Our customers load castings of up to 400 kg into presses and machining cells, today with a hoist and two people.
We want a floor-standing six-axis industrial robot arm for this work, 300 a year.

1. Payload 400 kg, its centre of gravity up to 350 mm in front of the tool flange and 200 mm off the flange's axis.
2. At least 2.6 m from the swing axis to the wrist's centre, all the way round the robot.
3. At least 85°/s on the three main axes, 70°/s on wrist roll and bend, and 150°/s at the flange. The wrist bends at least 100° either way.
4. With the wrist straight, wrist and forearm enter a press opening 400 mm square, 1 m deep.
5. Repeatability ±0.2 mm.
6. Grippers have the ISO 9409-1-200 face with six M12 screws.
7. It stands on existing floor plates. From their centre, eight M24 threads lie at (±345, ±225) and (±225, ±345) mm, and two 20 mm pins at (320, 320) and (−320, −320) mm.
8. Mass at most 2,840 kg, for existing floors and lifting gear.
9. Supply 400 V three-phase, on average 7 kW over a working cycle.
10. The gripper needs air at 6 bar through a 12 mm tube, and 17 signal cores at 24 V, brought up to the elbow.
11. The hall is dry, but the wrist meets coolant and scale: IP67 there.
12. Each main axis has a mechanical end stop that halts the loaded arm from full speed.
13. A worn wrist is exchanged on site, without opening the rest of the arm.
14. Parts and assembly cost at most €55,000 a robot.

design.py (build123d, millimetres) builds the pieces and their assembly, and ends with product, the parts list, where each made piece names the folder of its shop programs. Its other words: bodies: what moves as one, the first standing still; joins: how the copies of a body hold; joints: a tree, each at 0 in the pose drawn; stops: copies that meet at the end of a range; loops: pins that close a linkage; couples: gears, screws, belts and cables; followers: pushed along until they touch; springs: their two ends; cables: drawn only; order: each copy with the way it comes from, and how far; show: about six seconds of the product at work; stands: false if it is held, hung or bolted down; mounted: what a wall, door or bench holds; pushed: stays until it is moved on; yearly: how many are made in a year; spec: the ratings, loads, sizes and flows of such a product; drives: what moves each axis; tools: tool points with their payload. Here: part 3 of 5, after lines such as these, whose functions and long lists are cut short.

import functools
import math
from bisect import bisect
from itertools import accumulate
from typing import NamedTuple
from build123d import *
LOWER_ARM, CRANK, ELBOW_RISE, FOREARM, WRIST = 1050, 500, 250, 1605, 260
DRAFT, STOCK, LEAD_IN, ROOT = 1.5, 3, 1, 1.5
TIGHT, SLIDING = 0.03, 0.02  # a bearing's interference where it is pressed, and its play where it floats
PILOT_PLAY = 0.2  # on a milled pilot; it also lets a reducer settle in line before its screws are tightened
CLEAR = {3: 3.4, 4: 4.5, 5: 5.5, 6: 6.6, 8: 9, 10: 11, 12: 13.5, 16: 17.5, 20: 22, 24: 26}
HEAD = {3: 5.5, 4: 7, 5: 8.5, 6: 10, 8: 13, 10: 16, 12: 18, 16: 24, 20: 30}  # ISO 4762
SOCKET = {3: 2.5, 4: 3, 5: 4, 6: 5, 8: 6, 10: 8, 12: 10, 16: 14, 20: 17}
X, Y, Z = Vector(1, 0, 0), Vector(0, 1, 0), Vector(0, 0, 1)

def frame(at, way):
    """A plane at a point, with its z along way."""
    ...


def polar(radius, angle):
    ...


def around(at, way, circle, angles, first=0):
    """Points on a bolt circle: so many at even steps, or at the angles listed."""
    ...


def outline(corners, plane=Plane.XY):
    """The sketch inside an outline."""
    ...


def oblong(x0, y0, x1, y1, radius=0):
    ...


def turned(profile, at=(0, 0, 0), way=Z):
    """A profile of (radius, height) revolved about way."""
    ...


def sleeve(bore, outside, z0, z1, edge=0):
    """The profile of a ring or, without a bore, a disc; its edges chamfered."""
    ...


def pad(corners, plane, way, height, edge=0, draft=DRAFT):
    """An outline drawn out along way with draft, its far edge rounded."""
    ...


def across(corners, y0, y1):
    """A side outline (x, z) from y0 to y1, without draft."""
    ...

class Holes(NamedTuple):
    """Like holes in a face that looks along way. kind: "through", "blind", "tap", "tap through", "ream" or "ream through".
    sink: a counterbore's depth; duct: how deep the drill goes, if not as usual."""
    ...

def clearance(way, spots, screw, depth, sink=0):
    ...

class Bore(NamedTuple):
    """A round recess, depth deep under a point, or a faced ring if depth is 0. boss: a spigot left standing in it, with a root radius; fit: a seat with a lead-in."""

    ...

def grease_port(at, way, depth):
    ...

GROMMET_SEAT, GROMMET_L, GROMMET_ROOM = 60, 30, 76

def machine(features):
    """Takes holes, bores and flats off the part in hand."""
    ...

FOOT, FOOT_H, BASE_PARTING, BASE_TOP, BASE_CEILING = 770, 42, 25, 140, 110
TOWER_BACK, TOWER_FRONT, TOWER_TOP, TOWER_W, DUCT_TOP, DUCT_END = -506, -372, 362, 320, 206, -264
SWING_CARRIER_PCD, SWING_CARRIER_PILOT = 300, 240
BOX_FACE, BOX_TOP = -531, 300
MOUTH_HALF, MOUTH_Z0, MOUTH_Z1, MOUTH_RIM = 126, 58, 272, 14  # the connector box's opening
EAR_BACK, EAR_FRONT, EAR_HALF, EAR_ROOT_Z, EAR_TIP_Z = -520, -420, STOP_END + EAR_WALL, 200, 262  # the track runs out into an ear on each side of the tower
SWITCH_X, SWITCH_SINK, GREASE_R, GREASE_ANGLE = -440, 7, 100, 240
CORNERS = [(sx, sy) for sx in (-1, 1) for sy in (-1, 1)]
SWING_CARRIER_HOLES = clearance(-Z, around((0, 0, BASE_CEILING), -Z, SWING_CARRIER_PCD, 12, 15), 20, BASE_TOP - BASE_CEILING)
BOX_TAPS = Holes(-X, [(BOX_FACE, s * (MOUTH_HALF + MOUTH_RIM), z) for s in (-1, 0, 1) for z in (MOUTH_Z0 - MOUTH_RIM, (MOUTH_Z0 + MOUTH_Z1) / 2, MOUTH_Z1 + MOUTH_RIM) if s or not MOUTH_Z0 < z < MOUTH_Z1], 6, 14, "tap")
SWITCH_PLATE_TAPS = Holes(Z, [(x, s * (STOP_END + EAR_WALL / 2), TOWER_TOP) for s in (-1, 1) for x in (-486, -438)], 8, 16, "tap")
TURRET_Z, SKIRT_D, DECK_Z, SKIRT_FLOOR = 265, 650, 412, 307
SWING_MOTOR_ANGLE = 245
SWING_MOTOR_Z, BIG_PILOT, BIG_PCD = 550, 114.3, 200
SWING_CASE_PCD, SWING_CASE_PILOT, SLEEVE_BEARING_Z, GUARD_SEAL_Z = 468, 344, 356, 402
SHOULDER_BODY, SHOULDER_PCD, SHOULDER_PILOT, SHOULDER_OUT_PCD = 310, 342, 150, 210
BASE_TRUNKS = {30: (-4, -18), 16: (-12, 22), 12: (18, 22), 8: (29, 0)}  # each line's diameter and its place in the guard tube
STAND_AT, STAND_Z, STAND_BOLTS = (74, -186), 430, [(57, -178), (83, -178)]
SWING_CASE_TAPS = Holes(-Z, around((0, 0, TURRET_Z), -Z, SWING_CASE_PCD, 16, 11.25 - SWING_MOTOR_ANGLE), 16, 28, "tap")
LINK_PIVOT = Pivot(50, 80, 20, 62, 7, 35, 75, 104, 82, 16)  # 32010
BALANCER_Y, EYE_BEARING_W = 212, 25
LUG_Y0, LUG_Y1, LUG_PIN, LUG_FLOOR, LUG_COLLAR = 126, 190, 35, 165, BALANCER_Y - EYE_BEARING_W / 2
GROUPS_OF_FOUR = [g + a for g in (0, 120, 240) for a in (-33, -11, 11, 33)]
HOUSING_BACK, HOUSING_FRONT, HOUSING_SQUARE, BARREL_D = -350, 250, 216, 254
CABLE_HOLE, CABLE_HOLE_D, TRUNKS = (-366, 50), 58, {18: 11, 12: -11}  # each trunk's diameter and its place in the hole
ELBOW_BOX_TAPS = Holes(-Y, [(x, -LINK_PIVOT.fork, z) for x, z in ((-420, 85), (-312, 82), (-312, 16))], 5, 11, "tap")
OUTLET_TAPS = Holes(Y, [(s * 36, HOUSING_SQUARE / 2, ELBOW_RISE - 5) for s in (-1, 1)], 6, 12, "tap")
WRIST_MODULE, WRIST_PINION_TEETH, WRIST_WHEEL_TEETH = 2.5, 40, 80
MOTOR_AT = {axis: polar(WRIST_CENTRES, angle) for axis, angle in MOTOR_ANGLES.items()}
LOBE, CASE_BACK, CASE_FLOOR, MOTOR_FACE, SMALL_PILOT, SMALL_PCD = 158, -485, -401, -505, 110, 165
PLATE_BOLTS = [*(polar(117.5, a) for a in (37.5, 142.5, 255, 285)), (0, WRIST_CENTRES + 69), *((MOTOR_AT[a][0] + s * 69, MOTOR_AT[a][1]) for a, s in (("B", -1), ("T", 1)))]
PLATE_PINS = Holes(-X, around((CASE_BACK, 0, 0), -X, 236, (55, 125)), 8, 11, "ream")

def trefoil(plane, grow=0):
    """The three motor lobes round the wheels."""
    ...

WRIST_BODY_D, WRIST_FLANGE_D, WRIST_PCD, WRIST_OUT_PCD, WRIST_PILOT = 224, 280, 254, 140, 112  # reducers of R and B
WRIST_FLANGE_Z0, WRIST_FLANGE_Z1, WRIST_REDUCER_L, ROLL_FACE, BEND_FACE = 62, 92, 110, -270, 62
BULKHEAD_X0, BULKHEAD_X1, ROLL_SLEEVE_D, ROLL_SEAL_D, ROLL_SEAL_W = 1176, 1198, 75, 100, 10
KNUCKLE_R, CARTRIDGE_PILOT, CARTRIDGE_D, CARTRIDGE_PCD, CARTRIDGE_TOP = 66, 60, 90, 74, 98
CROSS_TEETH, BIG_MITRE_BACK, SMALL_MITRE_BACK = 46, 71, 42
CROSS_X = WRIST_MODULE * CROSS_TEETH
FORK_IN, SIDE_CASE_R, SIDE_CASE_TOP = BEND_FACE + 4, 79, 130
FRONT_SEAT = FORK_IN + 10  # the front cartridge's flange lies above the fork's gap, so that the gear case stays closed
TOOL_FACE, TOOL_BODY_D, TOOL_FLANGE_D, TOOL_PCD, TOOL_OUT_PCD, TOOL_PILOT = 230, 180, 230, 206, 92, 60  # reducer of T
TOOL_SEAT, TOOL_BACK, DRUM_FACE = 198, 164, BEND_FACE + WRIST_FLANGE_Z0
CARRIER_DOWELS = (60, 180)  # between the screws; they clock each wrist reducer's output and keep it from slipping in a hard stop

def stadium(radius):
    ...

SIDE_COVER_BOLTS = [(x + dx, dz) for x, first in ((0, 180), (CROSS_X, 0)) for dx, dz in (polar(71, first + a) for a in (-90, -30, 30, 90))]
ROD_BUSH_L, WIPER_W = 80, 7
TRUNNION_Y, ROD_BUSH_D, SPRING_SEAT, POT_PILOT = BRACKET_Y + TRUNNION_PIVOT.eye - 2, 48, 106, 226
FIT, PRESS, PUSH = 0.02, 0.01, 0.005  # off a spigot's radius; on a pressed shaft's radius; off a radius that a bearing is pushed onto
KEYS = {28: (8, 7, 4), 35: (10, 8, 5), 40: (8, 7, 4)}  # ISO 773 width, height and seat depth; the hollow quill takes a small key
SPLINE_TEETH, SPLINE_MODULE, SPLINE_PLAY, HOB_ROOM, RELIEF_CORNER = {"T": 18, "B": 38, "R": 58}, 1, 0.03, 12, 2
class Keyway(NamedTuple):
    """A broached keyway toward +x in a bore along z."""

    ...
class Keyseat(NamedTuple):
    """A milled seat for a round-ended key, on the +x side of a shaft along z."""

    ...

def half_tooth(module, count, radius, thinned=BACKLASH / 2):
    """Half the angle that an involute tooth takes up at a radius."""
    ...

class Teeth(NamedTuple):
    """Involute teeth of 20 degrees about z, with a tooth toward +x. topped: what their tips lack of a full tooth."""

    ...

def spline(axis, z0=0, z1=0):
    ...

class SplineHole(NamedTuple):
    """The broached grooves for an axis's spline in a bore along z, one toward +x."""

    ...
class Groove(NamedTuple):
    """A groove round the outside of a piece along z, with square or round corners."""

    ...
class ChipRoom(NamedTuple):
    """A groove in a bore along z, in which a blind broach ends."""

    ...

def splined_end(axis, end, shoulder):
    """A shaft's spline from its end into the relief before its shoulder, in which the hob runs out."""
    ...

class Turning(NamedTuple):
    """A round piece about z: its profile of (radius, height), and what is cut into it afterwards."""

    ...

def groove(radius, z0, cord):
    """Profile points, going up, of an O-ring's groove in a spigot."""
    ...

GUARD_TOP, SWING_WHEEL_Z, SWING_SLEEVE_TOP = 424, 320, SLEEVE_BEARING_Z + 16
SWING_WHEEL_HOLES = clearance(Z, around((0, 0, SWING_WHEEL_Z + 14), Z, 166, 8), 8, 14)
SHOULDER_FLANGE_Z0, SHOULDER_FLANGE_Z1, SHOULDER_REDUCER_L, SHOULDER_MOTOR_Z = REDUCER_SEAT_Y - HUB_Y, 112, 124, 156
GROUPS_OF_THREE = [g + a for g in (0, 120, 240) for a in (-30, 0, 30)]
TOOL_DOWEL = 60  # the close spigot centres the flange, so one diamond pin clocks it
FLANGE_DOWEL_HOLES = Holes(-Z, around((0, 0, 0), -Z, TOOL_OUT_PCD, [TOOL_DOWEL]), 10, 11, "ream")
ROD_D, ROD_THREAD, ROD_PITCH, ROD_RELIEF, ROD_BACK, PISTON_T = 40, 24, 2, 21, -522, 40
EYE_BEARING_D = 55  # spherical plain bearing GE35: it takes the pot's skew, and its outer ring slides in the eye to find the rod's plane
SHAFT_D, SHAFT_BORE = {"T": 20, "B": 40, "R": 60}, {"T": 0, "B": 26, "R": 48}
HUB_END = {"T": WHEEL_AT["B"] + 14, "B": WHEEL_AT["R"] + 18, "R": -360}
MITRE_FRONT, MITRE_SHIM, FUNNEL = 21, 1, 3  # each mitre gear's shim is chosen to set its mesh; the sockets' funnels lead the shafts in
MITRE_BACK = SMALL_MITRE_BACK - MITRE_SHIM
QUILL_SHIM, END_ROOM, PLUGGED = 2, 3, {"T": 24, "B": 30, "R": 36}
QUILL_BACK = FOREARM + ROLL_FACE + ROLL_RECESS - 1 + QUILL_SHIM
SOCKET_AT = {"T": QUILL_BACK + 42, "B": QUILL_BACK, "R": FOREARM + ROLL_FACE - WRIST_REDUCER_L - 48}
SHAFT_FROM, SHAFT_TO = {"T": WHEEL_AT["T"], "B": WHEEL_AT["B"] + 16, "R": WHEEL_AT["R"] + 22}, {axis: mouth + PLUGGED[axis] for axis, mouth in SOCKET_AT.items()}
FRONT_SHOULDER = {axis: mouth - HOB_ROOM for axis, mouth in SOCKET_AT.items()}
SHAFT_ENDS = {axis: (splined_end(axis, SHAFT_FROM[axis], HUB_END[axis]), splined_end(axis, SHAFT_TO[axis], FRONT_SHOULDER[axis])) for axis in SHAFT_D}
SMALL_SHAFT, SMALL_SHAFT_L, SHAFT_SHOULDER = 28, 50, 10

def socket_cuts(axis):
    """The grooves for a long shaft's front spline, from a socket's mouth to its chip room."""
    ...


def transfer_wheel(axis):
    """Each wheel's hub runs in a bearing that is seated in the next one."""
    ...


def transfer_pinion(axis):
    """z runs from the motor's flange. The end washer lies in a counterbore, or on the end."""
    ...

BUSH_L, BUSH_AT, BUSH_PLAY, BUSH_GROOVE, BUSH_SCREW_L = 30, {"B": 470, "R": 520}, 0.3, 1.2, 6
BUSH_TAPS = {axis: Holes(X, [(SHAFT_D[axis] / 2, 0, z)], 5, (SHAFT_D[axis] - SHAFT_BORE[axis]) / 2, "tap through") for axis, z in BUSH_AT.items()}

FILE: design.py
def drive_shaft(axis):
    """Both ends are ground to size for their splines; the length between keeps the stock's skin."""
    inner, outer, tip, (rear, front) = SHAFT_BORE[axis] / 2, SHAFT_D[axis] / 2, spline(axis).tip, SHAFT_ENDS[axis]
    return Turning([(inner, SHAFT_FROM[axis]), (tip, SHAFT_FROM[axis], -1.5), (tip, HUB_END[axis]), (outer, HUB_END[axis]), (outer, FRONT_SHOULDER[axis]), (tip, FRONT_SHOULDER[axis]), (tip, SHAFT_TO[axis], -1.5),
                    (inner, SHAFT_TO[axis])], [*rear, *front, *([BUSH_TAPS[axis]] if axis in BUSH_TAPS else [])])


def steady_bush(tube, shaft):
    outside = SHAFT_BORE[tube] - BUSH_PLAY
    return Turning(sleeve(SHAFT_D[shaft] + BUSH_PLAY, outside, -BUSH_L / 2, BUSH_L / 2, 1), [Groove(outside - 2 * BUSH_GROOVE, -3, 3)])


STEADY_BUSH, OUTER_BUSH = steady_bush("B", "T"), steady_bush("R", "B")
MITRE_SEAT = Keyseat(40, FOREARM - 58, 22)
# The hardened tool stub runs in the quill on two needle bearings, 56 apart. At T's peak torque the nose bearing takes 4.7 kN of the 26 that it bears at rest.
# Two needle thrust bearings hold it both ways, one behind its mitre gear and one before its head, where a shim is chosen to leave 0.05 of end play.
JOURNAL_D, NEEDLE_D, NOSE_W, TAIL_W, THRUST_W, NEEDLE_SEAT, STUB_HEAD_D, STUB_HEAD_L = 20, 26, 20, 18, 4, 76, 34, 41
QUILL_NOSE, STUB_HEAD, STUB_END = FOREARM - MITRE_BACK - THRUST_W, SOCKET_AT["T"] + STUB_HEAD_L, FOREARM - MITRE_FRONT
QUILL_STEP, QUILL_BORE = STUB_HEAD + MITRE_SHIM + THRUST_W, SplineHole("B").bore
# The quill's bearings slide in the wrist body. A shim between the rear one and the reducer's pilot is chosen to leave 0.1 of end play.
BEND_QUILL = Turning([(QUILL_BORE / 2, QUILL_BACK, -FUNNEL), (27.5 + PRESS, QUILL_BACK, -0.5), (27.5 + PRESS, QUILL_BACK + 13), (30, QUILL_BACK + 13), (30, SOCKET_AT["T"] + 4), (23, SOCKET_AT["T"] + 11),
                      (23, FOREARM - BIG_MITRE_BACK - 15), (20 + PRESS, FOREARM - BIG_MITRE_BACK - 15), (20 + PRESS, QUILL_NOSE, -0.5), (NEEDLE_D / 2 - 2 * PRESS, QUILL_NOSE, -0.5),
                      (NEEDLE_D / 2 - 2 * PRESS, QUILL_NOSE - NEEDLE_SEAT), (11, QUILL_NOSE - NEEDLE_SEAT), (11, QUILL_STEP), (QUILL_BORE / 2, QUILL_STEP)], [MITRE_SEAT, *socket_cuts("B")])
STUB_TAP, STUB_SOCKET = Holes(Z, [(0, 0, STUB_END)], 8, 18, "tap"), socket_cuts("T")
STUB_NOSE, STUB_FLOOR = splined_end("T", STUB_END, FOREARM - MITRE_BACK), STUB_SOCKET[0].z1 + 1
TOOL_STUB = Turning([(SplineHole("T").bore / 2, SOCKET_AT["T"], -FUNNEL - 1), (STUB_HEAD_D / 2, SOCKET_AT["T"], -0.5), (STUB_HEAD_D / 2, STUB_HEAD, -0.5), (JOURNAL_D / 2 - PUSH, STUB_HEAD),
                     (JOURNAL_D / 2 - PUSH, FOREARM - MITRE_BACK), (spline("T").tip, FOREARM - MITRE_BACK + HOB_ROOM), (spline("T").tip, STUB_END, -0.5), (0, STUB_END), (0, STUB_FLOOR),
                     (SplineHole("T").bore / 2, STUB_FLOOR)], [STUB_TAP, *STUB_NOSE, *STUB_SOCKET])


def cartridge_holes(seat, sink):
    return clearance(Z, around((0, 0, CARTRIDGE_TOP), Z, CARTRIDGE_PCD, 4, 45), 6, CARTRIDGE_TOP - seat, sink=sink)


def bearing_cartridge(seat, holes, lead=LEAD_IN):
    """A cross shaft's two bearings in a flanged sleeve, whose flange lies on the seat. lead: the flange's chamfer, larger where it enters a seal's lip."""
    return Turning([(23.5 - PRESS, SMALL_MITRE_BACK, -0.5), (CARTRIDGE_PILOT / 2 - FIT, SMALL_MITRE_BACK, -1), (CARTRIDGE_PILOT / 2 - FIT, seat), (CARTRIDGE_D / 2 - PUSH, seat, -lead), (CARTRIDGE_D / 2 - PUSH, CARTRIDGE_TOP, -0.5),
                    (23.5 - PRESS, CARTRIDGE_TOP, -0.5), (23.5 - PRESS, CARTRIDGE_TOP - 14), (20.5, CARTRIDGE_TOP - 14), (20.5, SMALL_MITRE_BACK + 14), (23.5 - PRESS, SMALL_MITRE_BACK + 14)], [holes])


CARTRIDGE_HOLES, FRONT_CARTRIDGE_HOLES = cartridge_holes(BEND_FACE, 10), cartridge_holes(FRONT_SEAT, 7)

CARTRIDGE, FRONT_CARTRIDGE = bearing_cartridge(BEND_FACE, CARTRIDGE_HOLES, 2 * LEAD_IN), bearing_cartridge(FRONT_SEAT, FRONT_CARTRIDGE_HOLES)
CROSS_SPACER = Turning(sleeve(20.2, 26, SMALL_MITRE_BACK + 14, CARTRIDGE_TOP - 14, 0.3))  # the end screw clamps through it, not through the balls
CROSS_TOP, MITRE_WASHER_T = CARTRIDGE_TOP + 18, 4
CROSS_ENDS = MITRE_FRONT + 0.5, CROSS_TOP - 1
CROSS_JOURNAL = MITRE_BACK + 0.3, CARTRIDGE_TOP - 3  # it centres the mitre gear's shim too
CROSS_SPLINES = [splined_end("T", end, shoulder) for end, shoulder in zip(CROSS_ENDS, CROSS_JOURNAL)]
CROSS_TAPS = [Holes(way, [(0, 0, z)], 8, 17, "tap") for way, z in zip((-Z, Z), CROSS_ENDS)]
CROSS_SHAFT = Turning([(0, CROSS_ENDS[0]), (spline("T").tip, CROSS_ENDS[0], -0.5), (spline("T").tip, CROSS_JOURNAL[0] - HOB_ROOM), *((JOURNAL_D / 2 - PUSH, z) for z in CROSS_JOURNAL),
                       (spline("T").tip, CROSS_JOURNAL[1] + HOB_ROOM), (spline("T").tip, CROSS_ENDS[1], -0.5), (0, CROSS_ENDS[1])], [*CROSS_TAPS, *CROSS_SPLINES[0], *CROSS_SPLINES[1]])
CROSS_TEETH_CUT, CROSS_HOLE = Teeth(WRIST_MODULE, CROSS_TEETH, CARTRIDGE_TOP + 3, CROSS_TOP), SplineHole("T", CARTRIDGE_TOP - 1, CROSS_TOP + 1)
CROSS_GEAR = Turning([(CROSS_HOLE.bore / 2, CARTRIDGE_TOP), (14, CARTRIDGE_TOP), (14, CARTRIDGE_TOP + 3), (CROSS_TEETH_CUT.tip, CARTRIDGE_TOP + 3, -0.5), (CROSS_TEETH_CUT.tip, CROSS_TOP, -0.5),
                      (CROSS_HOLE.bore / 2, CROSS_TOP)], [CROSS_TEETH_CUT, CROSS_HOLE])


def make_roll_wheel():
    return transfer_wheel("R").build()


def make_bend_wheel():
    return transfer_wheel("B").build()


def make_tool_wheel():
    return transfer_wheel("T").build()


def make_roll_pinion():
    return transfer_pinion("R").build()


def make_bend_pinion():
    return transfer_pinion("B").build()


def make_tool_pinion():
    return transfer_pinion("T").build()


def make_roll_tube():
    return drive_shaft("R").build()


def make_bend_tube():
    return drive_shaft("B").build()


def make_tool_shaft():
    return drive_shaft("T").build()


def make_tool_stub():
    return TOOL_STUB.build()


def make_steady_bush():
    return STEADY_BUSH.build()


def make_outer_bush():
    return OUTER_BUSH.build()


def make_bend_quill():
    return BEND_QUILL.build()


def make_cartridge():
    return CARTRIDGE.build()


def make_front_cartridge():
    return FRONT_CARTRIDGE.build()


def make_cross_spacer():
    return CROSS_SPACER.build()


def make_cross_shaft():
    return CROSS_SHAFT.build()


def make_cross_gear():
    return CROSS_GEAR.build()


# ================================================================ plates, boxes and covers
MOTOR_PLATE_T = CASE_BACK - MOTOR_FACE
MOTOR_PLATE_HOLES = clearance(-X, [(MOTOR_FACE, y, z) for y, z in PLATE_BOLTS], 8, MOTOR_PLATE_T, sink=9)
SMALL_MOTOR_TAPS = Holes(-X, [p for y, z in MOTOR_AT.values() for p in around((MOTOR_FACE, y, z), -X, SMALL_PCD, 4, 45)], 8, 13, "tap")
MOTOR_PLATE_PORTS = grease_port([(MOTOR_FACE, 0, z) for z in (-80, 58)], -X, MOTOR_PLATE_T)
WHEEL_SHIM = 1  # behind the last bearing, chosen to take up the three wheels' end play
MOTOR_PLATE_CUTS = [*[Bore(-X, (MOTOR_FACE, y, z), SMALL_PILOT + PILOT_PLAY / 2, MOTOR_PLATE_T + 0.5, fit=True) for y, z in MOTOR_AT.values()], MOTOR_PLATE_HOLES, SMALL_MOTOR_TAPS, MOTOR_PLATE_PORTS,
                    Bore(X, (CASE_BACK, 0, 0), 62 + SLIDING, 14 + WHEEL_SHIM, fit=True), Bore(X, (CASE_BACK, 0, 0), 54, 17), PLATE_PINS._replace(way=X)]


def make_motor_plate():
    with BuildPart() as plate:
        extrude(trefoil(Plane.YZ.offset(MOTOR_FACE)), MOTOR_PLATE_T)
        machine(MOTOR_PLATE_CUTS)
    return plate.part


GASKET_T, SIDE_COVER_T = 1, 6
SIDE_COVER_OUTLINE, GASKET_WINDOW = stadium(SIDE_CASE_R - 1), stadium(64)
SIDE_COVER_PORT = grease_port([(CROSS_X / 2, 48, SIDE_COVER_T)], Z, SIDE_COVER_T)


def flat_plate(corners, thickness, holes):
    """A cut plate with round holes of (x, y, diameter)."""
    with BuildPart(mode=Mode.PRIVATE) as plate:
        with BuildSketch():
            add(outline(corners))
            for x, y, d in holes:
                with Locations((x, y)):
                    Circle(d / 2, mode=Mode.SUBTRACT)
        extrude(amount=thickness)
    return plate.part


def make_side_cover():
    with BuildPart() as cover:
        add(flat_plate(SIDE_COVER_OUTLINE, SIDE_COVER_T, [(x, y, CLEAR[6]) for x, y in SIDE_COVER_BOLTS]))
        machine([SIDE_COVER_PORT])
    return cover.part


def make_side_gasket():
    with BuildPart() as gasket:
        add(flat_plate(SIDE_COVER_OUTLINE, GASKET_T, [(x, y, CLEAR[6]) for x, y in SIDE_COVER_BOLTS]))
        extrude(outline(GASKET_WINDOW), GASKET_T, mode=Mode.SUBTRACT)
    return gasket.part


SWITCH_PLATE_T, SWITCH_PLATE_HALF = 6, EAR_HALF - 4  # the plate covers the switch, and keeps the swing stop in its track
SWITCH_PLATE_SIDE = [(TOWER_BACK + 4, -SWITCH_PLATE_HALF, 8), (EAR_FRONT - 4, -SWITCH_PLATE_HALF, 8), (EAR_FRONT - 4, -TOWER_W / 2, 20), (-360, -80, 20)]
SWITCH_PLATE = [*SWITCH_PLATE_SIDE, *((x, -y, r) for x, y, r in reversed(SWITCH_PLATE_SIDE))]
SWITCH_PLATE_HOLES = [(x, y, CLEAR[8]) for x, y, _ in SWITCH_PLATE_TAPS.spots]


def make_switch_plate():
    with BuildPart() as plate:
        add(flat_plate(SWITCH_PLATE, SWITCH_PLATE_T, SWITCH_PLATE_HOLES))
    return plate.part


def bent(path, thickness, radius):
    """The section of a sheet that follows a path on the path's left, with right-angled bends."""
    points = [Vector(*p) for p in path]
    ways = [(b - a).normalized() for a, b in zip(points, points[1:])]
    lefts = [Vector(-w.Y, w.X) * thickness for w in ways]
    near, far = [tuple(path[0])], [tuple(points[0] + lefts[0])[:2]]
    for p, a, b, la, lb in zip(points[1:], ways, ways[1:], lefts, lefts[1:]):
        turns_left = a.cross(b).Z > 0
        near.append((p.X, p.Y, radius + thickness * turns_left))
        far.append((*tuple(p + la + lb)[:2], radius + thickness * (not turns_left)))
    return [*near, tuple(path[-1]), tuple(points[-1] + lefts[-1])[:2], *far[::-1]]


# The plate that closes the base's connector box on a gasket: x across, y up, z from its outside toward the tower.
PANEL_T, PANEL_GASKET_T, PANEL_HALF, PANEL_Z0, PANEL_Z1 = 3, 2, 151, 32, 297
PANEL_X = BOX_FACE - PANEL_GASKET_T - PANEL_T
ON_PANEL = Plane((PANEL_X, 0, 0), Y, X).location
SOCKETS = {"power": (-30, 150, 63), "signal": (55, 150, 32), "user": (104, 97, 20), "air": (66, 97, 22), "grease": (-104, 97, 16)}
EARTH_AT, BOARD_AT, BOARD_W, BOARD_H, STANDOFF = (-70, 76), (25, 235), 84, 56, 8
BOARD_HOLES = [(sx * (BOARD_W / 2 - 5), sy * (BOARD_H / 2 - 5)) for sx, sy in CORNERS]
PANEL, PANEL_WINDOW = oblong(-PANEL_HALF, PANEL_Z0, PANEL_HALF, PANEL_Z1, 8), oblong(-MOUTH_HALF, MOUTH_Z0, MOUTH_HALF, MOUTH_Z1, 4)
PANEL_BOLTS = [(y, z, CLEAR[6]) for _, y, z in BOX_TAPS.spots]
PANEL_HOLES = [*PANEL_BOLTS, *[(x, y, d + 0.4) for x, y, d in SOCKETS.values()], (*EARTH_AT, CLEAR[6]), *[(BOARD_AT[0] + x, BOARD_AT[1] + y, 4.2) for x, y in BOARD_HOLES]]


def make_connector_plate():
    with BuildPart() as plate:
        add(flat_plate(PANEL, PANEL_T, PANEL_HOLES))
    return plate.part


def make_connector_gasket():
    with BuildPart() as gasket:
        add(flat_plate(PANEL, PANEL_GASKET_T, PANEL_BOLTS))
        extrude(outline(PANEL_WINDOW), PANEL_GASKET_T, mode=Mode.SUBTRACT)
    return gasket.part


# The angle on the elbow housing's far side, where the gripper's air and signals come out
OUTLET_T, OUTLET_BEND, OUTLET_HALF, OUTLET_Z0, OUTLET_Z1, OUTLET_Y, OUTLET_END = 3, 3, 50, ELBOW_RISE - 18, ELBOW_RISE + 50, 150, 172
OUTLETS = {"air": -25, "user": 25}


def make_outlet_bracket():
    wall = HOUSING_SQUARE / 2
    with BuildPart() as bracket:
        add(pad(bent([(OUTLET_END, OUTLET_Z1), (wall, OUTLET_Z1), (wall, OUTLET_Z0)], OUTLET_T, OUTLET_BEND), Plane.YZ.offset(-OUTLET_HALF), X, 2 * OUTLET_HALF, draft=0))
        machine([Holes(Z, [(x, OUTLET_Y, OUTLET_Z1)], SOCKETS[kind][2] + 0.4, OUTLET_T) for kind, x in OUTLETS.items()])
        machine([clearance(Y, [(x, wall + OUTLET_T, z) for x, _, z in OUTLET_TAPS.spots], 6, OUTLET_T)])
    return bracket.part


# The junction box on the turret: a blue stand behind a black hood.
STAND_T, STAND_BEND, STAND_Y, STAND_FOOT_Y = 5, 5, -214, -160
HOOD_X0, HOOD_X1, HOOD_Z0, HOOD_Z1, HOOD_DEPTH, HOOD_WALL, HOOD_DRAFT = 50, 170, 640, 848, 84, 3, 1
STAND = [(44, STAND_Z + STAND_T + STAND_BEND), (96, STAND_Z + STAND_T + STAND_BEND), (96, 624, 15), (182, 624, 10), (182, HOOD_Z1 + 14, 80), (44, HOOD_Z1 + 14, 56)]
HOOD = [(HOOD_X0, HOOD_Z0, 12), (HOOD_X1, HOOD_Z0, 12), (HOOD_X1, HOOD_Z1, 68), (HOOD_X0, HOOD_Z1, 46)]
HOOD_BOLTS, BLOCK_BOLTS = [(HOOD_X0 + 18, 770), (HOOD_X1 - 18, 770), (104, HOOD_Z1 - 20)], [(80, 745), (140, 745)]
GRIP_Z, GRIP_T, GRIP_BOLTS = HOOD_Z0 + 7, 12, [(80, 672), (108, 672)]
# Where each cable rises through the cord grip: x, y and its diameter.
RISERS = {"base power": (131, -237, 30), "base signal": (153, -224, 16), "S power": (152, -276, 18), "S signal": (65, -224, 8), "L power": (109, -258, 18), "L signal": (96, -226, 8),
          "U power": (130, -264, 18), "U signal": (156, -254, 8), "wrist power": (70, -274, 18), "wrist signal": (92, -278, 12)}
STAND_FACE_TAPS = Holes(-Y, [(x, STAND_Y, z) for x, z in HOOD_BOLTS + BLOCK_BOLTS + GRIP_BOLTS], 5, STAND_T, "tap through")


def make_junction_stand():
    heel = bent([(STAND_Y, STAND[0][1] + 1), (STAND_Y, STAND_Z), (STAND_FOOT_Y, STAND_Z)], STAND_T, STAND_BEND)
    with BuildPart() as stand:
        add(across(STAND, STAND_Y, STAND_Y + STAND_T))
        add(pad(heel, Plane.YZ.offset(STAND[0][0]), X, STAND[1][0] - STAND[0][0], draft=0))
        machine([STAND_FACE_TAPS, clearance(Z, [(x, y, STAND_Z + STAND_T) for x, y in STAND_BOLTS], 8, STAND_T)])
    return stand.part


def hood_shape(corners, y, depth, wall=0):
    """A cover's outside, or with a wall the room in it."""
    with BuildPart(mode=Mode.PRIVATE) as shape:
        with BuildSketch(Plane.XZ.offset(-y)):
            add(outline(corners))
            if wall:
                offset(amount=-wall)
        extrude(amount=depth - wall, taper=HOOD_DRAFT)
        fillet(shape.faces().sort_by(Axis.Y)[0].edges(), 8 - wall)
    return shape.part


def hood_wells(y, depth, bolts):
    lean = math.tan(math.radians(HOOD_DRAFT))
    return [turned([(0, 0), (CLEAR[5] / 2, 0), (CLEAR[5] / 2, HOOD_WALL), (5, HOOD_WALL), (5 + lean * (depth - HOOD_WALL), depth), (0, depth)], (x, y, z), -Y) for x, z in bolts]


def hood(corners, y, depth, bolts, notch):
    """A moulded cover that stands toward -y on a face, with deep wells for its screws."""
    lean = math.tan(math.radians(HOOD_DRAFT))
    with BuildPart() as cover:
        add(hood_shape(corners, y, depth))
        add(hood_shape(corners, y, depth, HOOD_WALL), mode=Mode.SUBTRACT)
        add([turned([(0, 0), (7, 0), (7 + lean * (depth - 1), depth - 1), (0, depth - 1)], (x, y, z), -Y) for x, z in bolts])
        add([*hood_wells(y, depth, bolts), notch], mode=Mode.SUBTRACT)
    return cover.part


def make_junction_hood():
    outlet = pad(oblong(HOOD_X0 + 5, HOOD_Z0 - 5, HOOD_X1 - 5, HOOD_Z0 + 12), Plane.XZ.offset(-STAND_Y - 1), -Y, HOOD_DEPTH - 8, draft=HOOD_DRAFT)
    return hood(HOOD, STAND_Y, HOOD_DEPTH, HOOD_BOLTS, outlet)


ELBOW_HOOD, ELBOW_HOOD_DEPTH = [(-478, 76, 12), (-416, 0, 14), (-296, 0, 12), (-296, 98, 12), (-424, 98, 20)], 56
ELBOW_HOOD_BOLTS = [(x, z) for x, _, z in ELBOW_BOX_TAPS.spots]


def make_elbow_hood():
    outlet = pad(oblong(-490, 25, -420, 75, 4), Plane.XZ.offset(LINK_PIVOT.fork - 1), -Y, 48, draft=HOOD_DRAFT)
    return hood(ELBOW_HOOD, -LINK_PIVOT.fork, ELBOW_HOOD_DEPTH, ELBOW_HOOD_BOLTS, outlet)


BOARD_T, BOARD_R, BOARD_PLUG, CELL_AT = 1.6, 2, (29, -13), (0, 10)
HOLDER_HOLES = [(CELL_AT[0] + s * 23.24, CELL_AT[1] - s * 6, 2.64) for s in (-1, 1)]  # Keystone 2460 cell holder


def make_battery_board():
    with BuildPart() as board:
        add(flat_plate(oblong(-BOARD_W / 2, -BOARD_H / 2, BOARD_W / 2, BOARD_H / 2, BOARD_R), BOARD_T, [*((x, y, 3.2) for x, y in BOARD_HOLES), *HOLDER_HOLES]))
    return board.part


# ================================================================ bought parts
LIP = 0.3
# A round dowel locates a joint and a diamond pin clocks it. The pin's lands stand across the line between the two, so that their distance may stray by 0.14
DIAMOND_PLAY, DIAMOND_LAND, DIAMOND_WAIST = 0.06, 0.2, 0.7  # off the head's diameter; its lands and its width as parts of the diameter
SHANK_OVER = {8: 0.02, 10: 0.02, 12: 0.024, 16: 0.024, 20: 0.029}  # on the shank's diameter: the middle of ISO 286 p6


@functools.cache
def make_screw(d, length):
    """ISO 4762."""
    with BuildPart() as screw:
        add(turned([(0, -length), (d / 2, -length, -min(0.6, 0.12 * d)), (d / 2, 0), (HEAD[d] / 2, 0), (HEAD[d] / 2, d, -d / 10), (0, d)]))
        with BuildSketch(Plane.XY.offset(d)):
            RegularPolygon(SOCKET[d] / 2, 6, major_radius=False)
        extrude(amount=-0.55 * d, mode=Mode.SUBTRACT)
    return screw.part


@functools.cache
def make_ring(bore, outside, width, edge=0):
    return Turning(sleeve(bore, outside, 0, width, edge)).build()


@functools.cache
def make_diamond_pin(d, length):
    """A round shank to press in, under a head whose two lands look along y."""
    head, land, waist, lead, shank = (d - DIAMOND_PLAY) / 2, DIAMOND_LAND * d / 2, DIAMOND_WAIST * d / 2, d / 10, length / 2
    tip, pressed = math.sqrt(head**2 - land**2) * waist / (waist - land), (d + SHANK_OVER[d]) / 2
    with BuildPart() as pin:
        add(turned([(0, shank), (head, shank), (head, length, -lead), (0, length)]))
        extrude(outline([(waist, 0), (0, tip), (-waist, 0), (0, -tip)]), length, mode=Mode.INTERSECT)
        add(turned([(0, 0), (pressed, 0, -lead), (pressed, shank), (0, shank)]))
    return pin.part


@functools.cache
def make_bearing(bore, outside, width, ring, taper=0):
    """The inner or the outer ring of a rolling bearing; the rolling elements are counted with the outer one."""
    track = bore / 2 + (outside - bore) * 0.2 + 0.03 * (ring == "outer")
    raceway = [] if taper else [(track, 0.3 * width), (track - (outside - bore) * 0.05, 0.5 * width), (track, 0.7 * width)]
    seat, edge = (bore / 2, max(0.3, bore / 60)) if ring == "inner" else (outside / 2, 0.3)
    return Turning([(seat, 0, -edge), (track, 0), *raceway, (track + taper, width), (seat, width, -edge)]).build()


def make_eye_bearing(ring):
    """The ball or the outer ring of a spherical plain bearing, about its centre."""
    ball, half = 23.5, EYE_BEARING_W / 2 if ring == "inner" else 10
    with BuildPart() as bearing:
        add(turned(sleeve(LUG_PIN, EYE_BEARING_D, -half, half, 0.5)))
        Sphere(ball + 0.03 * (ring == "outer"), mode=Mode.INTERSECT if ring == "inner" else Mode.SUBTRACT)
    return bearing.part


def make_wiper():
    """A metal-cased wiper, its lip toward z = WIPER_W."""
    r, o = ROD_D / 2, ROD_BUSH_D / 2
    return Turning([(r + 1, 0), (o, 0, -0.5), (o, WIPER_W - 2), (r + 2, WIPER_W - 2), (r + 0.6, WIPER_W), (r - LIP, WIPER_W), (r + 1, WIPER_W - 3)]).build()


@functools.cache
def make_seal(bore, outside, width):
    """A rotary lip seal, open toward z = 0; its lip presses on the shaft."""
    r, o = bore / 2, outside / 2
    return Turning([(r - LIP, 1.5), (r + 1.2, 0.5), (r + 2.5, 0.5), (r + 2.5, width - 2), (o - 2, width - 2), (o - 2, 0), (o, 0, -0.5), (o, width), (r + 1, width)]).build()


@functools.cache
def make_o_ring(bore, cord):
    with BuildPart() as ring:
        Torus((bore + cord) / 2, cord / 2)
    return ring.part


@functools.cache
def make_key(shaft, length):
    width, height, _ = KEYS[shaft]
    with BuildPart() as key:
        add(pad(oblong(-width / 2, -length / 2, width / 2, length / 2, width / 2), Plane.XY, Z, height, draft=0))
    return key.part


@functools.cache
def make_nut(d, flats, height):
    with BuildPart() as nut:
        with BuildSketch():
            RegularPolygon(flats / 2, 6, major_radius=False)
            Circle(d / 2, mode=Mode.SUBTRACT)
        extrude(amount=height)
    return nut.part


def make_threaded_rod(d, length):
    with BuildPart() as rod:
        add(turned([(0, -length), (d / 2, -length, -0.6), (d / 2, 0), (0, 0)]))
    return rod.part


@functools.cache
def make_set_screw(d, length):
    """ISO 4026."""
    with BuildPart() as screw:
        add(turned([(0, -length), (d / 2, -length, -0.6), (d / 2, 0), (0, 0)]))
        with BuildSketch():
            RegularPolygon(d / 4, 6, major_radius=False)
        extrude(amount=-0.39 * length, mode=Mode.SUBTRACT)
    return screw.part


def make_screw_plug(d, length, head, height):
    """DIN 908."""
    with BuildPart() as plug:
        add(turned([(0, -length), (d / 2, -length, -0.5), (d / 2, 0), (head / 2, 0), (head / 2, height, -0.5), (0, height)]))
        with BuildSketch(Plane.XY.offset(height)):
            RegularPolygon(d / 4, 6, major_radius=False)
        extrude(amount=-height - 2, mode=Mode.SUBTRACT)
    return plug.part


def make_nipple():
    """DIN 71412 A M10x1."""
    with BuildPart() as nipple:
        add(make_nut(2, 11, 4))
        add(turned([(0, -5.5), (5, -5.5, -0.5), (5, 0), (3.5, 0), (3.5, 4), (2.4, 7), (3.25, 9.5, 1.5), (2, 12.5), (0, 12.5)]))
    return nipple.part


def make_eyebolt():
    """DIN 580 M12."""
    with BuildPart() as bolt:
        add(turned([(0, -20), (6, -20, -0.6), (6, 0), (15, 0), (15, 4), (8, 10), (0, 10)]))
        with Locations((0, 0, 27)):
            Torus(21, 6, rotation=(0, 90, 0))
    return bolt.part


@functools.cache
def make_buffer(d, length, stud):
    """Urethane on a steel plate with a stud."""
    return Turning([(0, -1.5 * stud), (stud / 2, -1.5 * stud, -0.6), (stud / 2, 0), (d / 2, 0), (d / 2, length / 5), (d / 2 - length / 10, length, 4), (0, length)]).build()


def make_end_cap():
    """A rubber-covered cap that seals a bore of 42, open toward z = 7."""
    return Turning([(0, 0), (21, 0), (21, 7, -0.5), (19, 7), (19, 2), (0, 2)]).build()


LUG_T, LUG_TAIL = 1, Vector(20, 0, 3.5)


def make_earth_lug():
    """DIN 46234 6-10."""
    with BuildPart() as lug:
        add([pad([(-5.5, -5.5, 5.5), (8, -5.5), (11, -2), (11, 2), (8, 5.5), (-5.5, 5.5, 5.5)], Plane.XY, Z, LUG_T, draft=0), turned(sleeve(0, 6.8, 10, LUG_TAIL.X), (0, 0, LUG_TAIL.Z), X)])
        Cylinder(3.25, 4, mode=Mode.SUBTRACT)
    return lug.part


def make_overrun_switch():
    return Turning([(0, -15), (9, -15, -0.5), (9, 16), (6, 16), (6, 22), (0, 22)]).build()


def make_panel_socket(d):
    """A round multi-pole socket with a keyed mouth toward +z, held by a jam nut."""
    with BuildPart() as socket:
        add(turned([(0, -16), (d / 2, -16, -0.6), (d / 2, 0), (d / 2 + 6, 0), (d / 2 + 6, 3), (d / 2, 3), (d / 2, 20, -1), (d / 2 - 3, 20), (d / 2 - 3, 6), (0, 6)]))
        with Locations((d / 2 - 3.5, 0, 12)):
            Box(3, 3, 14)
    return socket.part


def make_air_union():
    """A bulkhead union with a push-in mouth for a 12 tube at each end, held by a jam nut."""
    d = SOCKETS["air"][2]
    with BuildPart() as union:
        add(make_nut(12, 24, 5))
        add(turned([(6, -16, -0.5), (d / 2, -16, -0.6), (d / 2, 0), (9.5, 0), (9.5, 18, -1), (6, 18, -0.5)]))
    return union.part


UNION_H, FITTING_H = 10, 20


def make_grease_union():
    """A bulkhead union, held by a jam nut: a thread for a nipple outside, and a mouth for an 8 tube inside."""
    d = SOCKETS["grease"][2]
    with BuildPart() as union:
        add(make_nut(10, 19, UNION_H))
        add(turned([(4, -16, -0.5), (d / 2, -16, -0.6), (d / 2, 0), (4, 0)]))
    return union.part


def make_grease_fitting():
    """A straight M10x1 fitting for an 8 tube."""
    with BuildPart() as fitting:
        add(make_nut(8, 14, 6))
        add(turned([(3, -8), (5, -8, -0.5), (5, 0), (6.5, 0), (6.5, FITTING_H, -1), (4, FITTING_H, -0.5), (4, 0), (3, 0)]))
    return fitting.part


def make_grommet():
    """A split rubber grommet that grips both wrist trunks."""
    seat = GROMMET_SEAT / 2 + 0.5
    return Turning([(0, -20), (seat, -20, -1.5), (seat, 0), (seat + 5, 0), (seat + 5, 4, 2), (0, 4)], [Holes(Z, [(0, -beside, 4)], d, 24) for d, beside in TRUNKS.items()]).build()


ARM_LINES = {18: (8, 10), 12: (8, -12), "air": (-13, 8), "user": (-12, -11)}  # each line's place in an arm grommet
LINE_D = {18: 18, 12: 12, "air": 12, "user": 8}


def make_arm_grommet():
    """A split, waisted rubber grommet that grips both wrist trunks and the gripper's two lines."""
    seat, rim = GROMMET_SEAT / 2 + 0.5, GROMMET_SEAT / 2 + 4
    return Turning([(0, -4), (rim, -4, -3), (rim, 0), (seat, 0), (seat, GROMMET_L), (rim, GROMMET_L), (rim, GROMMET_L + 4, -3), (0, GROMMET_L + 4)],
                   [Holes(Z, [(*at, GROMMET_L + 4)], LINE_D[line], GROMMET_L + 8) for line, at in ARM_LINES.items()]).build()


def make_base_grommet():
    """A split rubber plug that grips both base trunks and the gripper's two lines in the guard tube."""
    return Turning(sleeve(0, 87, 0, 30, 2), [Holes(Z, [(*at, 30)], d, 30) for d, at in BASE_TRUNKS.items()]).build()


def make_cord_grip():
    """A split frame with a rubber insert for each cable, in the turret's coordinates."""
    with BuildPart() as grip:
        add(pad(oblong(HOOD_X0 + 7, STAND_Y - 74, HOOD_X1 - 7, STAND_Y), Plane.XY.offset(GRIP_Z), Z, GRIP_T, draft=0))
        add(across(oblong(GRIP_BOLTS[0][0] - 8, GRIP_Z + 4, GRIP_BOLTS[1][0] + 8, GRIP_BOLTS[0][1] + 8, 3), STAND_Y - 5, STAND_Y))
        machine([*(Holes(-Z, [(x, y, GRIP_Z)], d, GRIP_T) for x, y, d in RISERS.values()), clearance(-Y, [(x, STAND_Y - 5, z) for x, z in GRIP_BOLTS], 5, 5)])
    return grip.part


def make_turret_block():
    """A split housing round the loom's branching: z stands off its mounting face, and the branches enter from -y."""
    with BuildPart() as block:
        add(pad(oblong(-42, -8, 42, 8, 3), Plane.XY, Z, 5, draft=0))
        add(pad(oblong(-53, -48, 53, -7, 3), Plane.XY, Z, 72, draft=0))
        machine([clearance(Z, [(s * 30, 0, 5) for s in (-1, 1)], 5, 5)])
    return block.part


def make_elbow_block():
    """A split housing round the wrist trunks' branching, which bridges the cable hole."""
    with BuildPart() as block:
        add(across([(-48, 0), (-31, 0), (-31, 22), (31, 22), (31, 0), (48, 0), (48, 5), (36, 5), (36, 46), (-36, 46), (-36, 5), (-48, 5)], -22, 22))
        machine([clearance(Z, [(s * 42, 0, 5) for s in (-1, 1)], 5, 5)])
    return block.part


def make_gear_rim(count, bore, width):
    teeth = Teeth(WRIST_MODULE, count, 0, width)
    return Turning(sleeve(bore, 2 * teeth.tip, 0, width, 0.5), [teeth]).build()


@functools.cache
def make_mitre(count, face, bore, hub, front, back, drive):
    """A mitre gear of module 3: its apex is the origin, a tooth stands toward +x, and its back lies at z = back. drive: its keyway or spline."""
    module, lean = 3, math.sqrt(0.5)
    cone = module * count / 2 / lean
    toe = (cone - face) / cone
    on_cone = lambda scale, rise: (scale * (cone + rise) * lean, scale * (cone - rise) * lean)
    under = on_cone(1, -1.6 * module)
    flank = [(r, 180 / (count / lean) - half_tooth(module, count / lean, r) + 0.05) for r in (cone - 1.25 * module, cone - 0.6 * module, cone, cone + 0.6 * module, cone + 1.2 * module)]
    side = [polar(r, a) for r, a in flank]
    heel = [Vector(u * lean, s * v, (2 * cone - u) * lean) for s, points in ((1, side), (-1, side[::-1])) for u, v in points]
    gap = Solid.make_loft([Wire.make_polygon([p * scale for p in heel]) for scale in (toe - 0.12, 1.06)], ruled=True)
    with BuildPart() as gear:
        add(turned([(bore / 2 + FIT + PRESS, front), (on_cone(toe, front / toe / -lean + cone)[0], front), on_cone(toe, module), on_cone(1, module), under, (hub / 2, under[1]), (hub / 2, back, -0.5),
                    (bore / 2 + FIT + PRESS, back, -1)]))
        add([Rot(0, 0, 360 * (k + 0.5) / count) * gap for k in range(count)], mode=Mode.SUBTRACT)
        machine([drive])
    return gear.part


class Servo(NamedTuple):
    """A bought AC servo motor: flange at z = 0, shaft toward +z, power socket toward +x, encoder socket toward +y."""

    square: int
    flange: int
    length: int
    cap: int
    pilot: float
    pcd: int
    screw: int
    shaft: int
    shaft_length: int
    journal: int
    bearing: int
    bearing_width: int
    stator: int
    gap: int
    brake: int
    socket: int

    @property
    def brake_z(self):
        return -self.length + 5

    @property
    def rear_z(self):
        return self.brake_z + self.brake + 7

    @property
    def stack(self):
        return self.rear_z + self.bearing_width + 2, -self.bearing_width - 4

    @property
    def seat(self):
        return Keyseat(self.shaft, (SHAFT_SHOULDER + self.shaft_length) / 2, self.shaft_length - SHAFT_SHOULDER - 10 + (self.shaft_length == 50) * 2)

    @property
    def holes(self):
        return clearance(-Z, around((0, 0, -self.flange), -Z, self.pcd, 4, 45), self.screw, self.flange)

    @property
    def power_at(self):
        return frame((self.square / 2 - 2, 0, -self.length + self.socket), X)

    @property
    def signal_at(self):
        return Plane((0, self.stator / 3, -self.length - self.cap / 2), Z, Y)


BIG_SERVO = Servo(180, 20, 255, 42, BIG_PILOT, BIG_PCD, 12, 35, 60, 45, 85, 19, 160, 96, 40, 40)
SMALL_SERVO = Servo(140, 14, 156, 32, SMALL_PILOT, SMALL_PCD, 8, SMALL_SHAFT, SMALL_SHAFT_L, 35, 62, 14, 124, 74, 22, 23)
SIGNAL_SOCKET, SOCKET_H = 17, 16


def socket_stub(plane, d):
    """A threaded socket on a square foot."""
    return [pad(oblong(-d / 2 - 3, -d / 2 - 3, d / 2 + 3, d / 2 + 3, 3), plane.offset(-3), plane.z_dir, 7, draft=0), turned(sleeve(d - 5, d, 4, SOCKET_H), plane.origin, plane.z_dir)]


@functools.cache
def make_motor_frame(m):
    half, (back, front), scoop = m.square / 2, m.stack, HEAD[m.screw] / 2 + 4
    with BuildPart() as body:
        add(pad(oblong(-half, -half, half, half, 10), Plane.XY, -Z, m.flange, draft=0))
        with BuildSketch(Plane.XY.offset(-m.flange)):
            Rectangle(m.square - 4, m.square - 4)
            Rectangle(m.pcd - 2 * scoop, m.pcd - 2 * scoop, rotation=45, mode=Mode.INTERSECT)
        extrude(amount=m.flange - m.length)
        chamfer(body.faces().sort_by(Axis.Z)[0].edges(), 4)
        add(turned([(0, 0), (m.pilot / 2 - FIT, 0), *groove(m.pilot / 2 - FIT, 2.5, 2.5), (m.pilot / 2 - FIT, 9, -1), (0, 9)]))
        add(socket_stub(m.power_at, m.socket))
        add(turned([(0, -m.length - 1), (9, -m.length - 1), (9, m.brake_z), (m.stator / 2 - 6, m.brake_z), (m.stator / 2 - 6, m.rear_z - 3), (m.bearing / 2 - 4, m.rear_z - 3), (m.bearing / 2 - 4, m.rear_z),
                    (m.bearing / 2, m.rear_z), (m.bearing / 2, back - 2), (m.stator / 2, back - 2), (m.stator / 2, front + 2), (m.bearing / 2, front + 2), (m.bearing / 2, -2), (m.journal / 2 + 6, -2),
                    (m.journal / 2 + 6, 2), (m.journal / 2 + 8.5, 2), (m.journal / 2 + 8.5, 10), (0, 10)]), mode=Mode.SUBTRACT)
        machine([m.holes])
    return body.part


@functools.cache
def make_motor_stator(m):
    (back, front), outer, inner = m.stack, m.stator / 2, m.gap / 2 + 0.5
    return Turning([(inner + 3, back, 4), (outer - 6, back, 4), (outer - 6, back + 12), (outer, back + 12), (outer, front - 12), (outer - 6, front - 12), (outer - 6, front, 4), (inner + 3, front, 4), (inner + 3, front - 12),
                    (inner, front - 12), (inner, back + 12), (inner + 3, back + 12)]).build()


@functools.cache
def make_motor_rotor(m):
    """Shaft, magnets, brake disc and code disc's hub."""
    (back, front), journal, disc = m.stack, m.journal / 2 - FIT, m.brake_z + m.brake
    return Turning([(0, -m.length - 12), (6, -m.length - 12), (6, m.brake_z + 2), (journal - 4, m.brake_z + 2), (journal - 4, disc + 0.3), (m.stator / 2 - 14, disc + 0.3), (m.stator / 2 - 14, disc + 3.7), (journal, disc + 3.7),
                    (journal, back - 1.9), (journal + 3, back - 1.9), (journal + 3, back + 12), (m.gap / 2, back + 12), (m.gap / 2, front - 12), (journal + 3, front - 12), (journal + 3, front + 1.9), (journal, front + 1.9),
                    (journal, SHAFT_SHOULDER), (m.shaft / 2, SHAFT_SHOULDER), (m.shaft / 2, m.shaft_length, -0.5), (0, m.shaft_length)], [m.seat, shaft_tap(m)]).build()


def shaft_tap(m):
    return Holes(Z, [(0, 0, m.shaft_length)], 8, 19, "tap")


@functools.cache
def make_motor_brake(m):
    return Turning(sleeve(m.journal + 4, m.stator - 12, m.brake_z, m.brake_z + m.brake)).build()

@functools.cache
def make_motor_encoder(m):
    """Its body, and its board on top."""
    foot = -m.length
    return Turning([(0, foot - 21), (31, foot - 21), (31, foot - 19), (22, foot - 19), (22, foot - 16), (29, foot - 16), (29, foot), (6.1, foot), (6.1, foot - 13), (0, foot - 13)]).build()


@functools.cache
def make_motor_cap(m):
    r, foot = m.stator / 3, -m.length
    with BuildPart() as cap:
        add(turned([(0, foot - m.cap), (r, foot - m.cap, 8), (r, foot), (r - 4, foot), (r - 4, foot - m.cap + 4, 4), (0, foot - m.cap + 4)]))
        add(socket_stub(m.signal_at, SIGNAL_SOCKET))
    return cap.part


def plug_tail(d):
    """Where the lead leaves an angled plug."""
    return Vector(1.3 * d, 0, SOCKET_H + 4 + d / 2)


@functools.cache
def make_plug(d):
    """An angled plug with its coupling nut."""
    tail = plug_tail(d)
    with BuildPart() as plug:
        add(turned([(d / 2, 5), (d / 2 + 3, 5, -1), (d / 2 + 3, SOCKET_H + 3, -1), (d / 2, SOCKET_H + 3), (d / 2, tail.Z + d / 2, d / 5), (0, tail.Z + d / 2), (0, SOCKET_H), (d / 2, SOCKET_H)]))
        add(turned([(0, 0), (d / 2 - 2, 0), (d / 2 - 2, tail.X, -1.5), (0, tail.X)], (0, 0, tail.Z), X))
    return plug.part


class Reducer(NamedTuple):
    """A bought cycloidal reducer: output face at z = 0, input side toward +z."""

    body: int
    flange: int
    z0: int
    z1: int
    length: int
    pcd: int
    count: int
    screw: int
    carrier: int
    track: int
    bearing_width: int
    bore: int
    pilot: int
    out_holes: Holes
    other_holes: tuple = ()
    cam: tuple = ()  # radius, from and to

    @property
    def bearings(self):
        return 14, self.length - 4 - self.bearing_width

    @property
    def case_holes(self):
        return clearance(Z, around((0, 0, self.z1), Z, self.pcd, self.count, 180 / self.count), self.screw, self.z1 - self.z0)


SHOULDER_REDUCER = Reducer(SHOULDER_BODY, 372, SHOULDER_FLANGE_Z0, SHOULDER_FLANGE_Z1, SHOULDER_REDUCER_L, SHOULDER_PCD, 16, 12, 250, 286, 22, 60, SHOULDER_PILOT,
                           clearance(Z, around((0, 0, SHOULDER_REDUCER_L), Z, SHOULDER_OUT_PCD, GROUPS_OF_FOUR), 16, SHOULDER_REDUCER_L, sink=18))
WRIST_REDUCER = Reducer(WRIST_BODY_D, WRIST_FLANGE_D, WRIST_FLANGE_Z0, WRIST_FLANGE_Z1, WRIST_REDUCER_L, WRIST_PCD, 12, 12, 172, 202, 18, 72, WRIST_PILOT,
                        clearance(Z, around((0, 0, WRIST_REDUCER_L), Z, WRIST_OUT_PCD, GROUPS_OF_FOUR), 12, WRIST_REDUCER_L, sink=17),
                        (Holes(-Z, around((0, 0, 0), Z, WRIST_OUT_PCD, CARRIER_DOWELS), 12, 13, "ream"),), (42, 45, 65))
TOOL_OUTLET, TOOL_DUCTS = grease_port([(0, 0, 5)], -Z, 7), Holes(Z, around((0, 0, TOOL_FACE - TOOL_BACK), Z, 40, 3, 60), 10, TOOL_FACE - TOOL_BACK - 12, "blind")
TOOL_CARRIER_PIN = FLANGE_DOWEL_HOLES._replace(spots=around((0, 0, 0), Z, TOOL_OUT_PCD, [TOOL_DOWEL]))
TOOL_REDUCER = Reducer(TOOL_BODY_D, TOOL_FLANGE_D, 14, TOOL_FACE - TOOL_SEAT, TOOL_FACE - TOOL_BACK, TOOL_PCD, 12, 10, 136, 162, 14, 34, 0,
                       Holes(-Z, around((0, 0, 0), -Z, TOOL_OUT_PCD, GROUPS_OF_THREE), 12, 24, "tap"), (TOOL_CARRIER_PIN, TOOL_OUTLET, TOOL_DUCTS), (20, 30, 50))


def make_reducer_case(r):
    body, track, (first, second) = r.body / 2 - FIT, r.track / 2, r.bearings
    pins = r.carrier / 2 + 7
    return Turning([(track, 4), (body, 4, -1), (body, r.z0), (r.flange / 2, r.z0, -1), (r.flange / 2, r.z1, -1), (body, r.z1), *groove(body, r.z1 + 3, 3), (body, r.length, -1), (track - 4, r.length), (track - 4, r.length - 4),
                    (track, r.length - 4), (track, second), (pins, second), (pins, first + r.bearing_width), (track, first + r.bearing_width)], [r.case_holes]).build()


def input_collar(r, radius, play=0):
    """Profile points, going up, of the cam that keeps a reducer's input in its carrier."""
    outer, z0, z1 = r.cam
    return [(radius, z0 - play), (outer + play, z0 - play), (outer + play, z1 + play), (radius, z1 + play)]


def make_reducer_carrier(r):
    outer, bore = r.carrier / 2 - FIT, r.bore / 2
    first, second = r.bearings[0] + r.bearing_width + 0.05, r.bearings[1] - 0.05
    nose = [(bore, -5), (r.pilot / 2 - FIT, -5, -1), (r.pilot / 2 - FIT, 0)] if r.pilot else [(bore, 12), (0, 12), (0, 5), (TOOL_PILOT / 2, 5), (TOOL_PILOT / 2, 0, -1)]
    if r.bore == 60:
        nose = [(bore, 20), (0, 20), (0, -5), *nose[1:]]
    return Turning([*nose, (outer, 0, -1), (outer, first), (outer + 5, first), (outer + 5, second), (outer, second), (outer, r.length - 3.95), (outer + 5, r.length - 3.95), (outer + 5, r.length, -1), (bore, r.length), *(input_collar(r, bore, 0.1)[::-1] if r.cam else [])], [r.out_holes, *r.other_holes]).build()


ROLL_MOUTH = FOREARM + ROLL_FACE - SOCKET_AT["R"]
TOOL_INPUT_SHOULDER, DRAW_BOLT_Z = TOOL_FACE - CROSS_X - SMALL_MITRE_BACK, 61
BEND_INPUT_SEAT, TOOL_INPUT_SPLINE = Keyseat(40, 54 - BEND_FACE, 22), spline("T", TOOL_INPUT_SHOULDER + MITRE_SHIM, TOOL_INPUT_SHOULDER + SMALL_MITRE_BACK - MITRE_FRONT)
SLEEVE_NOSE_D = 55


def make_shoulder_input():
    top = SHOULDER_MOTOR_Z - SHAFT_SHOULDER
    return Turning([(7.5, 21), (29.9, 21, -1), (29.9, top, -1), (17.5 + FIT, top, -1), (17.5 + FIT, 90), (4.5, 90), (4.5, DRAW_BOLT_Z), (7.5, DRAW_BOLT_Z)], [Keyway(35, 94, top)]).build()


def make_roll_input():
    """It runs in a lip seal at each end: in the carrier, and in the forearm's bulkhead."""
    nose, land, bore, floor = SLEEVE_NOSE_D / 2, ROLL_SLEEVE_D / 2, SplineHole("R").bore / 2, ROLL_MOUTH - PLUGGED["R"] - END_ROOM
    return Turning([(24.5, 1), (nose, 1, -1), (nose, 13), (35.9, 13), *input_collar(WRIST_REDUCER, 35.9), (35.9, WRIST_REDUCER_L + 1), (land, WRIST_REDUCER_L + 1), (land, ROLL_MOUTH, -2), (bore, ROLL_MOUTH, -FUNNEL), (bore, floor),
                    (24.5, floor)], [ChipRoom(SHAFT_D["R"] + 1, floor - 4, floor), SplineHole("R", floor - 1, ROLL_MOUTH + 1)]).build()


def make_bend_input():
    back, front = BIG_MITRE_BACK - BEND_FACE, 35 - BEND_FACE
    return Turning([(0, front), (20, front, -0.5), (20, back), (35.9, back), *input_collar(WRIST_REDUCER, 35.9), (35.9, WRIST_REDUCER_L - 2), (0, WRIST_REDUCER_L - 2)], [BEND_INPUT_SEAT]).build()


def make_tool_input():
    back, teeth = TOOL_INPUT_SHOULDER, TOOL_INPUT_SPLINE
    return Turning([(0, 17), (16.9, 17), *input_collar(TOOL_REDUCER, 16.9), (16.9, back), (JOURNAL_D / 2, back), (JOURNAL_D / 2, teeth.z0), (teeth.tip, teeth.z0), (teeth.tip, teeth.z1, -0.5),
                    (0, teeth.z1)], [teeth]).build()


# The hollow swing reducer stands in the base's coordinates.
SWING_CASE_Z, SWING_BEARINGS, SWING_TRACK, SWING_CARRIER_D = 169, (160, 228), 416, 368
SWING_CASE_HOLES = clearance(-Z, [p - Z * (TURRET_Z - SWING_CASE_Z) for p in SWING_CASE_TAPS.spots], 16, TURRET_Z - SWING_CASE_Z)
SWING_CARRIER_TAPS = Holes(-Z, [p + Z * (BASE_TOP - BASE_CEILING) for p in SWING_CARRIER_HOLES.spots], 20, 35, "tap")
SWING_DUCT_Z, SWING_OUTLET_ANGLE = 207, SWING_MOTOR_ANGLE - 135
SWING_DUCTS = [Holes(-Z, [(*polar(GREASE_R, GREASE_ANGLE + a), BASE_TOP - 7) for a in (0, 120, 240)], 20, 122),
               *(Holes(Vector(*polar(1, GREASE_ANGLE + a)), [(*polar(SWING_CARRIER_D / 2 + 7, GREASE_ANGLE + a), SWING_DUCT_Z)], 8, SWING_CARRIER_D / 2 - GREASE_R) for a in (0, 120, 240))]
SWING_OUTLET = grease_port([(*polar(250, SWING_OUTLET_ANGLE), SWING_DUCT_Z)], Vector(*polar(1, SWING_OUTLET_ANGLE)), 56)
SWING_SLEEVE_TAPS = Holes(Z, [p - Z * 14 for p in SWING_WHEEL_HOLES.spots], 8, 14, "tap through")


def make_swing_case():
    track, pilot, (first, second) = SWING_TRACK / 2, SWING_CASE_PILOT / 2 - FIT, SWING_BEARINGS
    return Turning([(track, BASE_TOP + 6), (220, BASE_TOP + 6, -2), (220, SWING_CASE_Z), (252, SWING_CASE_Z, -3), (252, TURRET_Z), (pilot, TURRET_Z), *groove(pilot, TURRET_Z + 3, 4), (pilot, TURRET_Z + 12, -1), (160, TURRET_Z + 12),
                    (160, second + 30), (track - 6, second + 30), (track - 6, second + 26), (track, second + 26), (track, second), (194, second), (194, first + 26), (track, first + 26)],
                   [SWING_CASE_HOLES, Bore(SWING_OUTLET.way, SWING_OUTLET.spots[0], 20), SWING_OUTLET]).build()


def make_swing_carrier():
    outer, pilot, (first, second) = SWING_CARRIER_D / 2 - FIT, SWING_CARRIER_PILOT / 2 - FIT, SWING_BEARINGS
    return Turning([(56, BASE_TOP - 7), (pilot, BASE_TOP - 7, -1), (pilot, BASE_TOP), (outer, BASE_TOP, -1), (outer, first + 26.05), (outer + 7, first + 26.05), (outer + 7, second - 0.05), (outer, second - 0.05),
                    (outer, second + 26.05), (outer + 7, second + 26.05), (outer + 7, second + 29), (outer - 10, second + 29), (outer - 10, second + 27), (75, second + 27), (75, 206), (70, 206), (70, 196), (56, 196)],
                   [SWING_CARRIER_TAPS, *SWING_DUCTS]).build()


def make_swing_input():
    return Turning([(55, 206), (60 - FIT, 206), (60 - FIT, 222.05), (65, 222.05), (65, 228), (74, 228), (74, 254), (66, 254), (66, SWING_WHEEL_Z - 14), (95, SWING_WHEEL_Z - 14), (95, SWING_WHEEL_Z), (70 - FIT, SWING_WHEEL_Z),
                    (70 - FIT, SWING_WHEEL_Z + 13, -1), (64, SWING_WHEEL_Z + 13), (64, SWING_SLEEVE_TOP - 16), (60 + PRESS, SWING_SLEEVE_TOP - 16), (60 + PRESS, SWING_SLEEVE_TOP, -1), (55, SWING_SLEEVE_TOP)], [SWING_SLEEVE_TAPS]).build()


# ================================================================ places
def on(place, at=(0, 0, 0), way=Z, turn=0):
    return place * frame(at, way).location * Rot(0, 0, turn)


def up(places, *heights):
    return [place * Pos(0, 0, z) for place in places for z in heights]


def outward(places, start):
    """Both sides of each place, from start outward."""
    return [place * Rot(flip, 0, 0) * Pos(0, 0, start) for place in places for flip in (0, 180)]


def inward(places, start):
    return [place * Rot(180, 0, 0) for place in outward(places, start)]


def meshed(turn, count, toward, other):
    """How a gear of other teeth stands that meshes with a turned one of count teeth."""
    return toward + 180 + 180 / other - (turn - toward) * count / other


def keyed(place, seat):
    return place * seat.floor.location * make_key(seat.shaft, seat.length)


def clocking(holes, depth, centre=None):
    """Where a diamond pin stands in the last of the holes: relieved toward the dowel in the first, or toward a spigot's centre."""
    spot = Vector(holes.spots[-1])
    return Plane(spot - holes.way * depth, Vector(centre or holes.spots[0]) - spot, holes.way).location


def screws(places, holes, d, length, lift=0):
    return [place * head * make_screw(d, length) for place in places for head in holes.heads(lift)]


def copies(places, piece):
    return [place * piece for place in places]
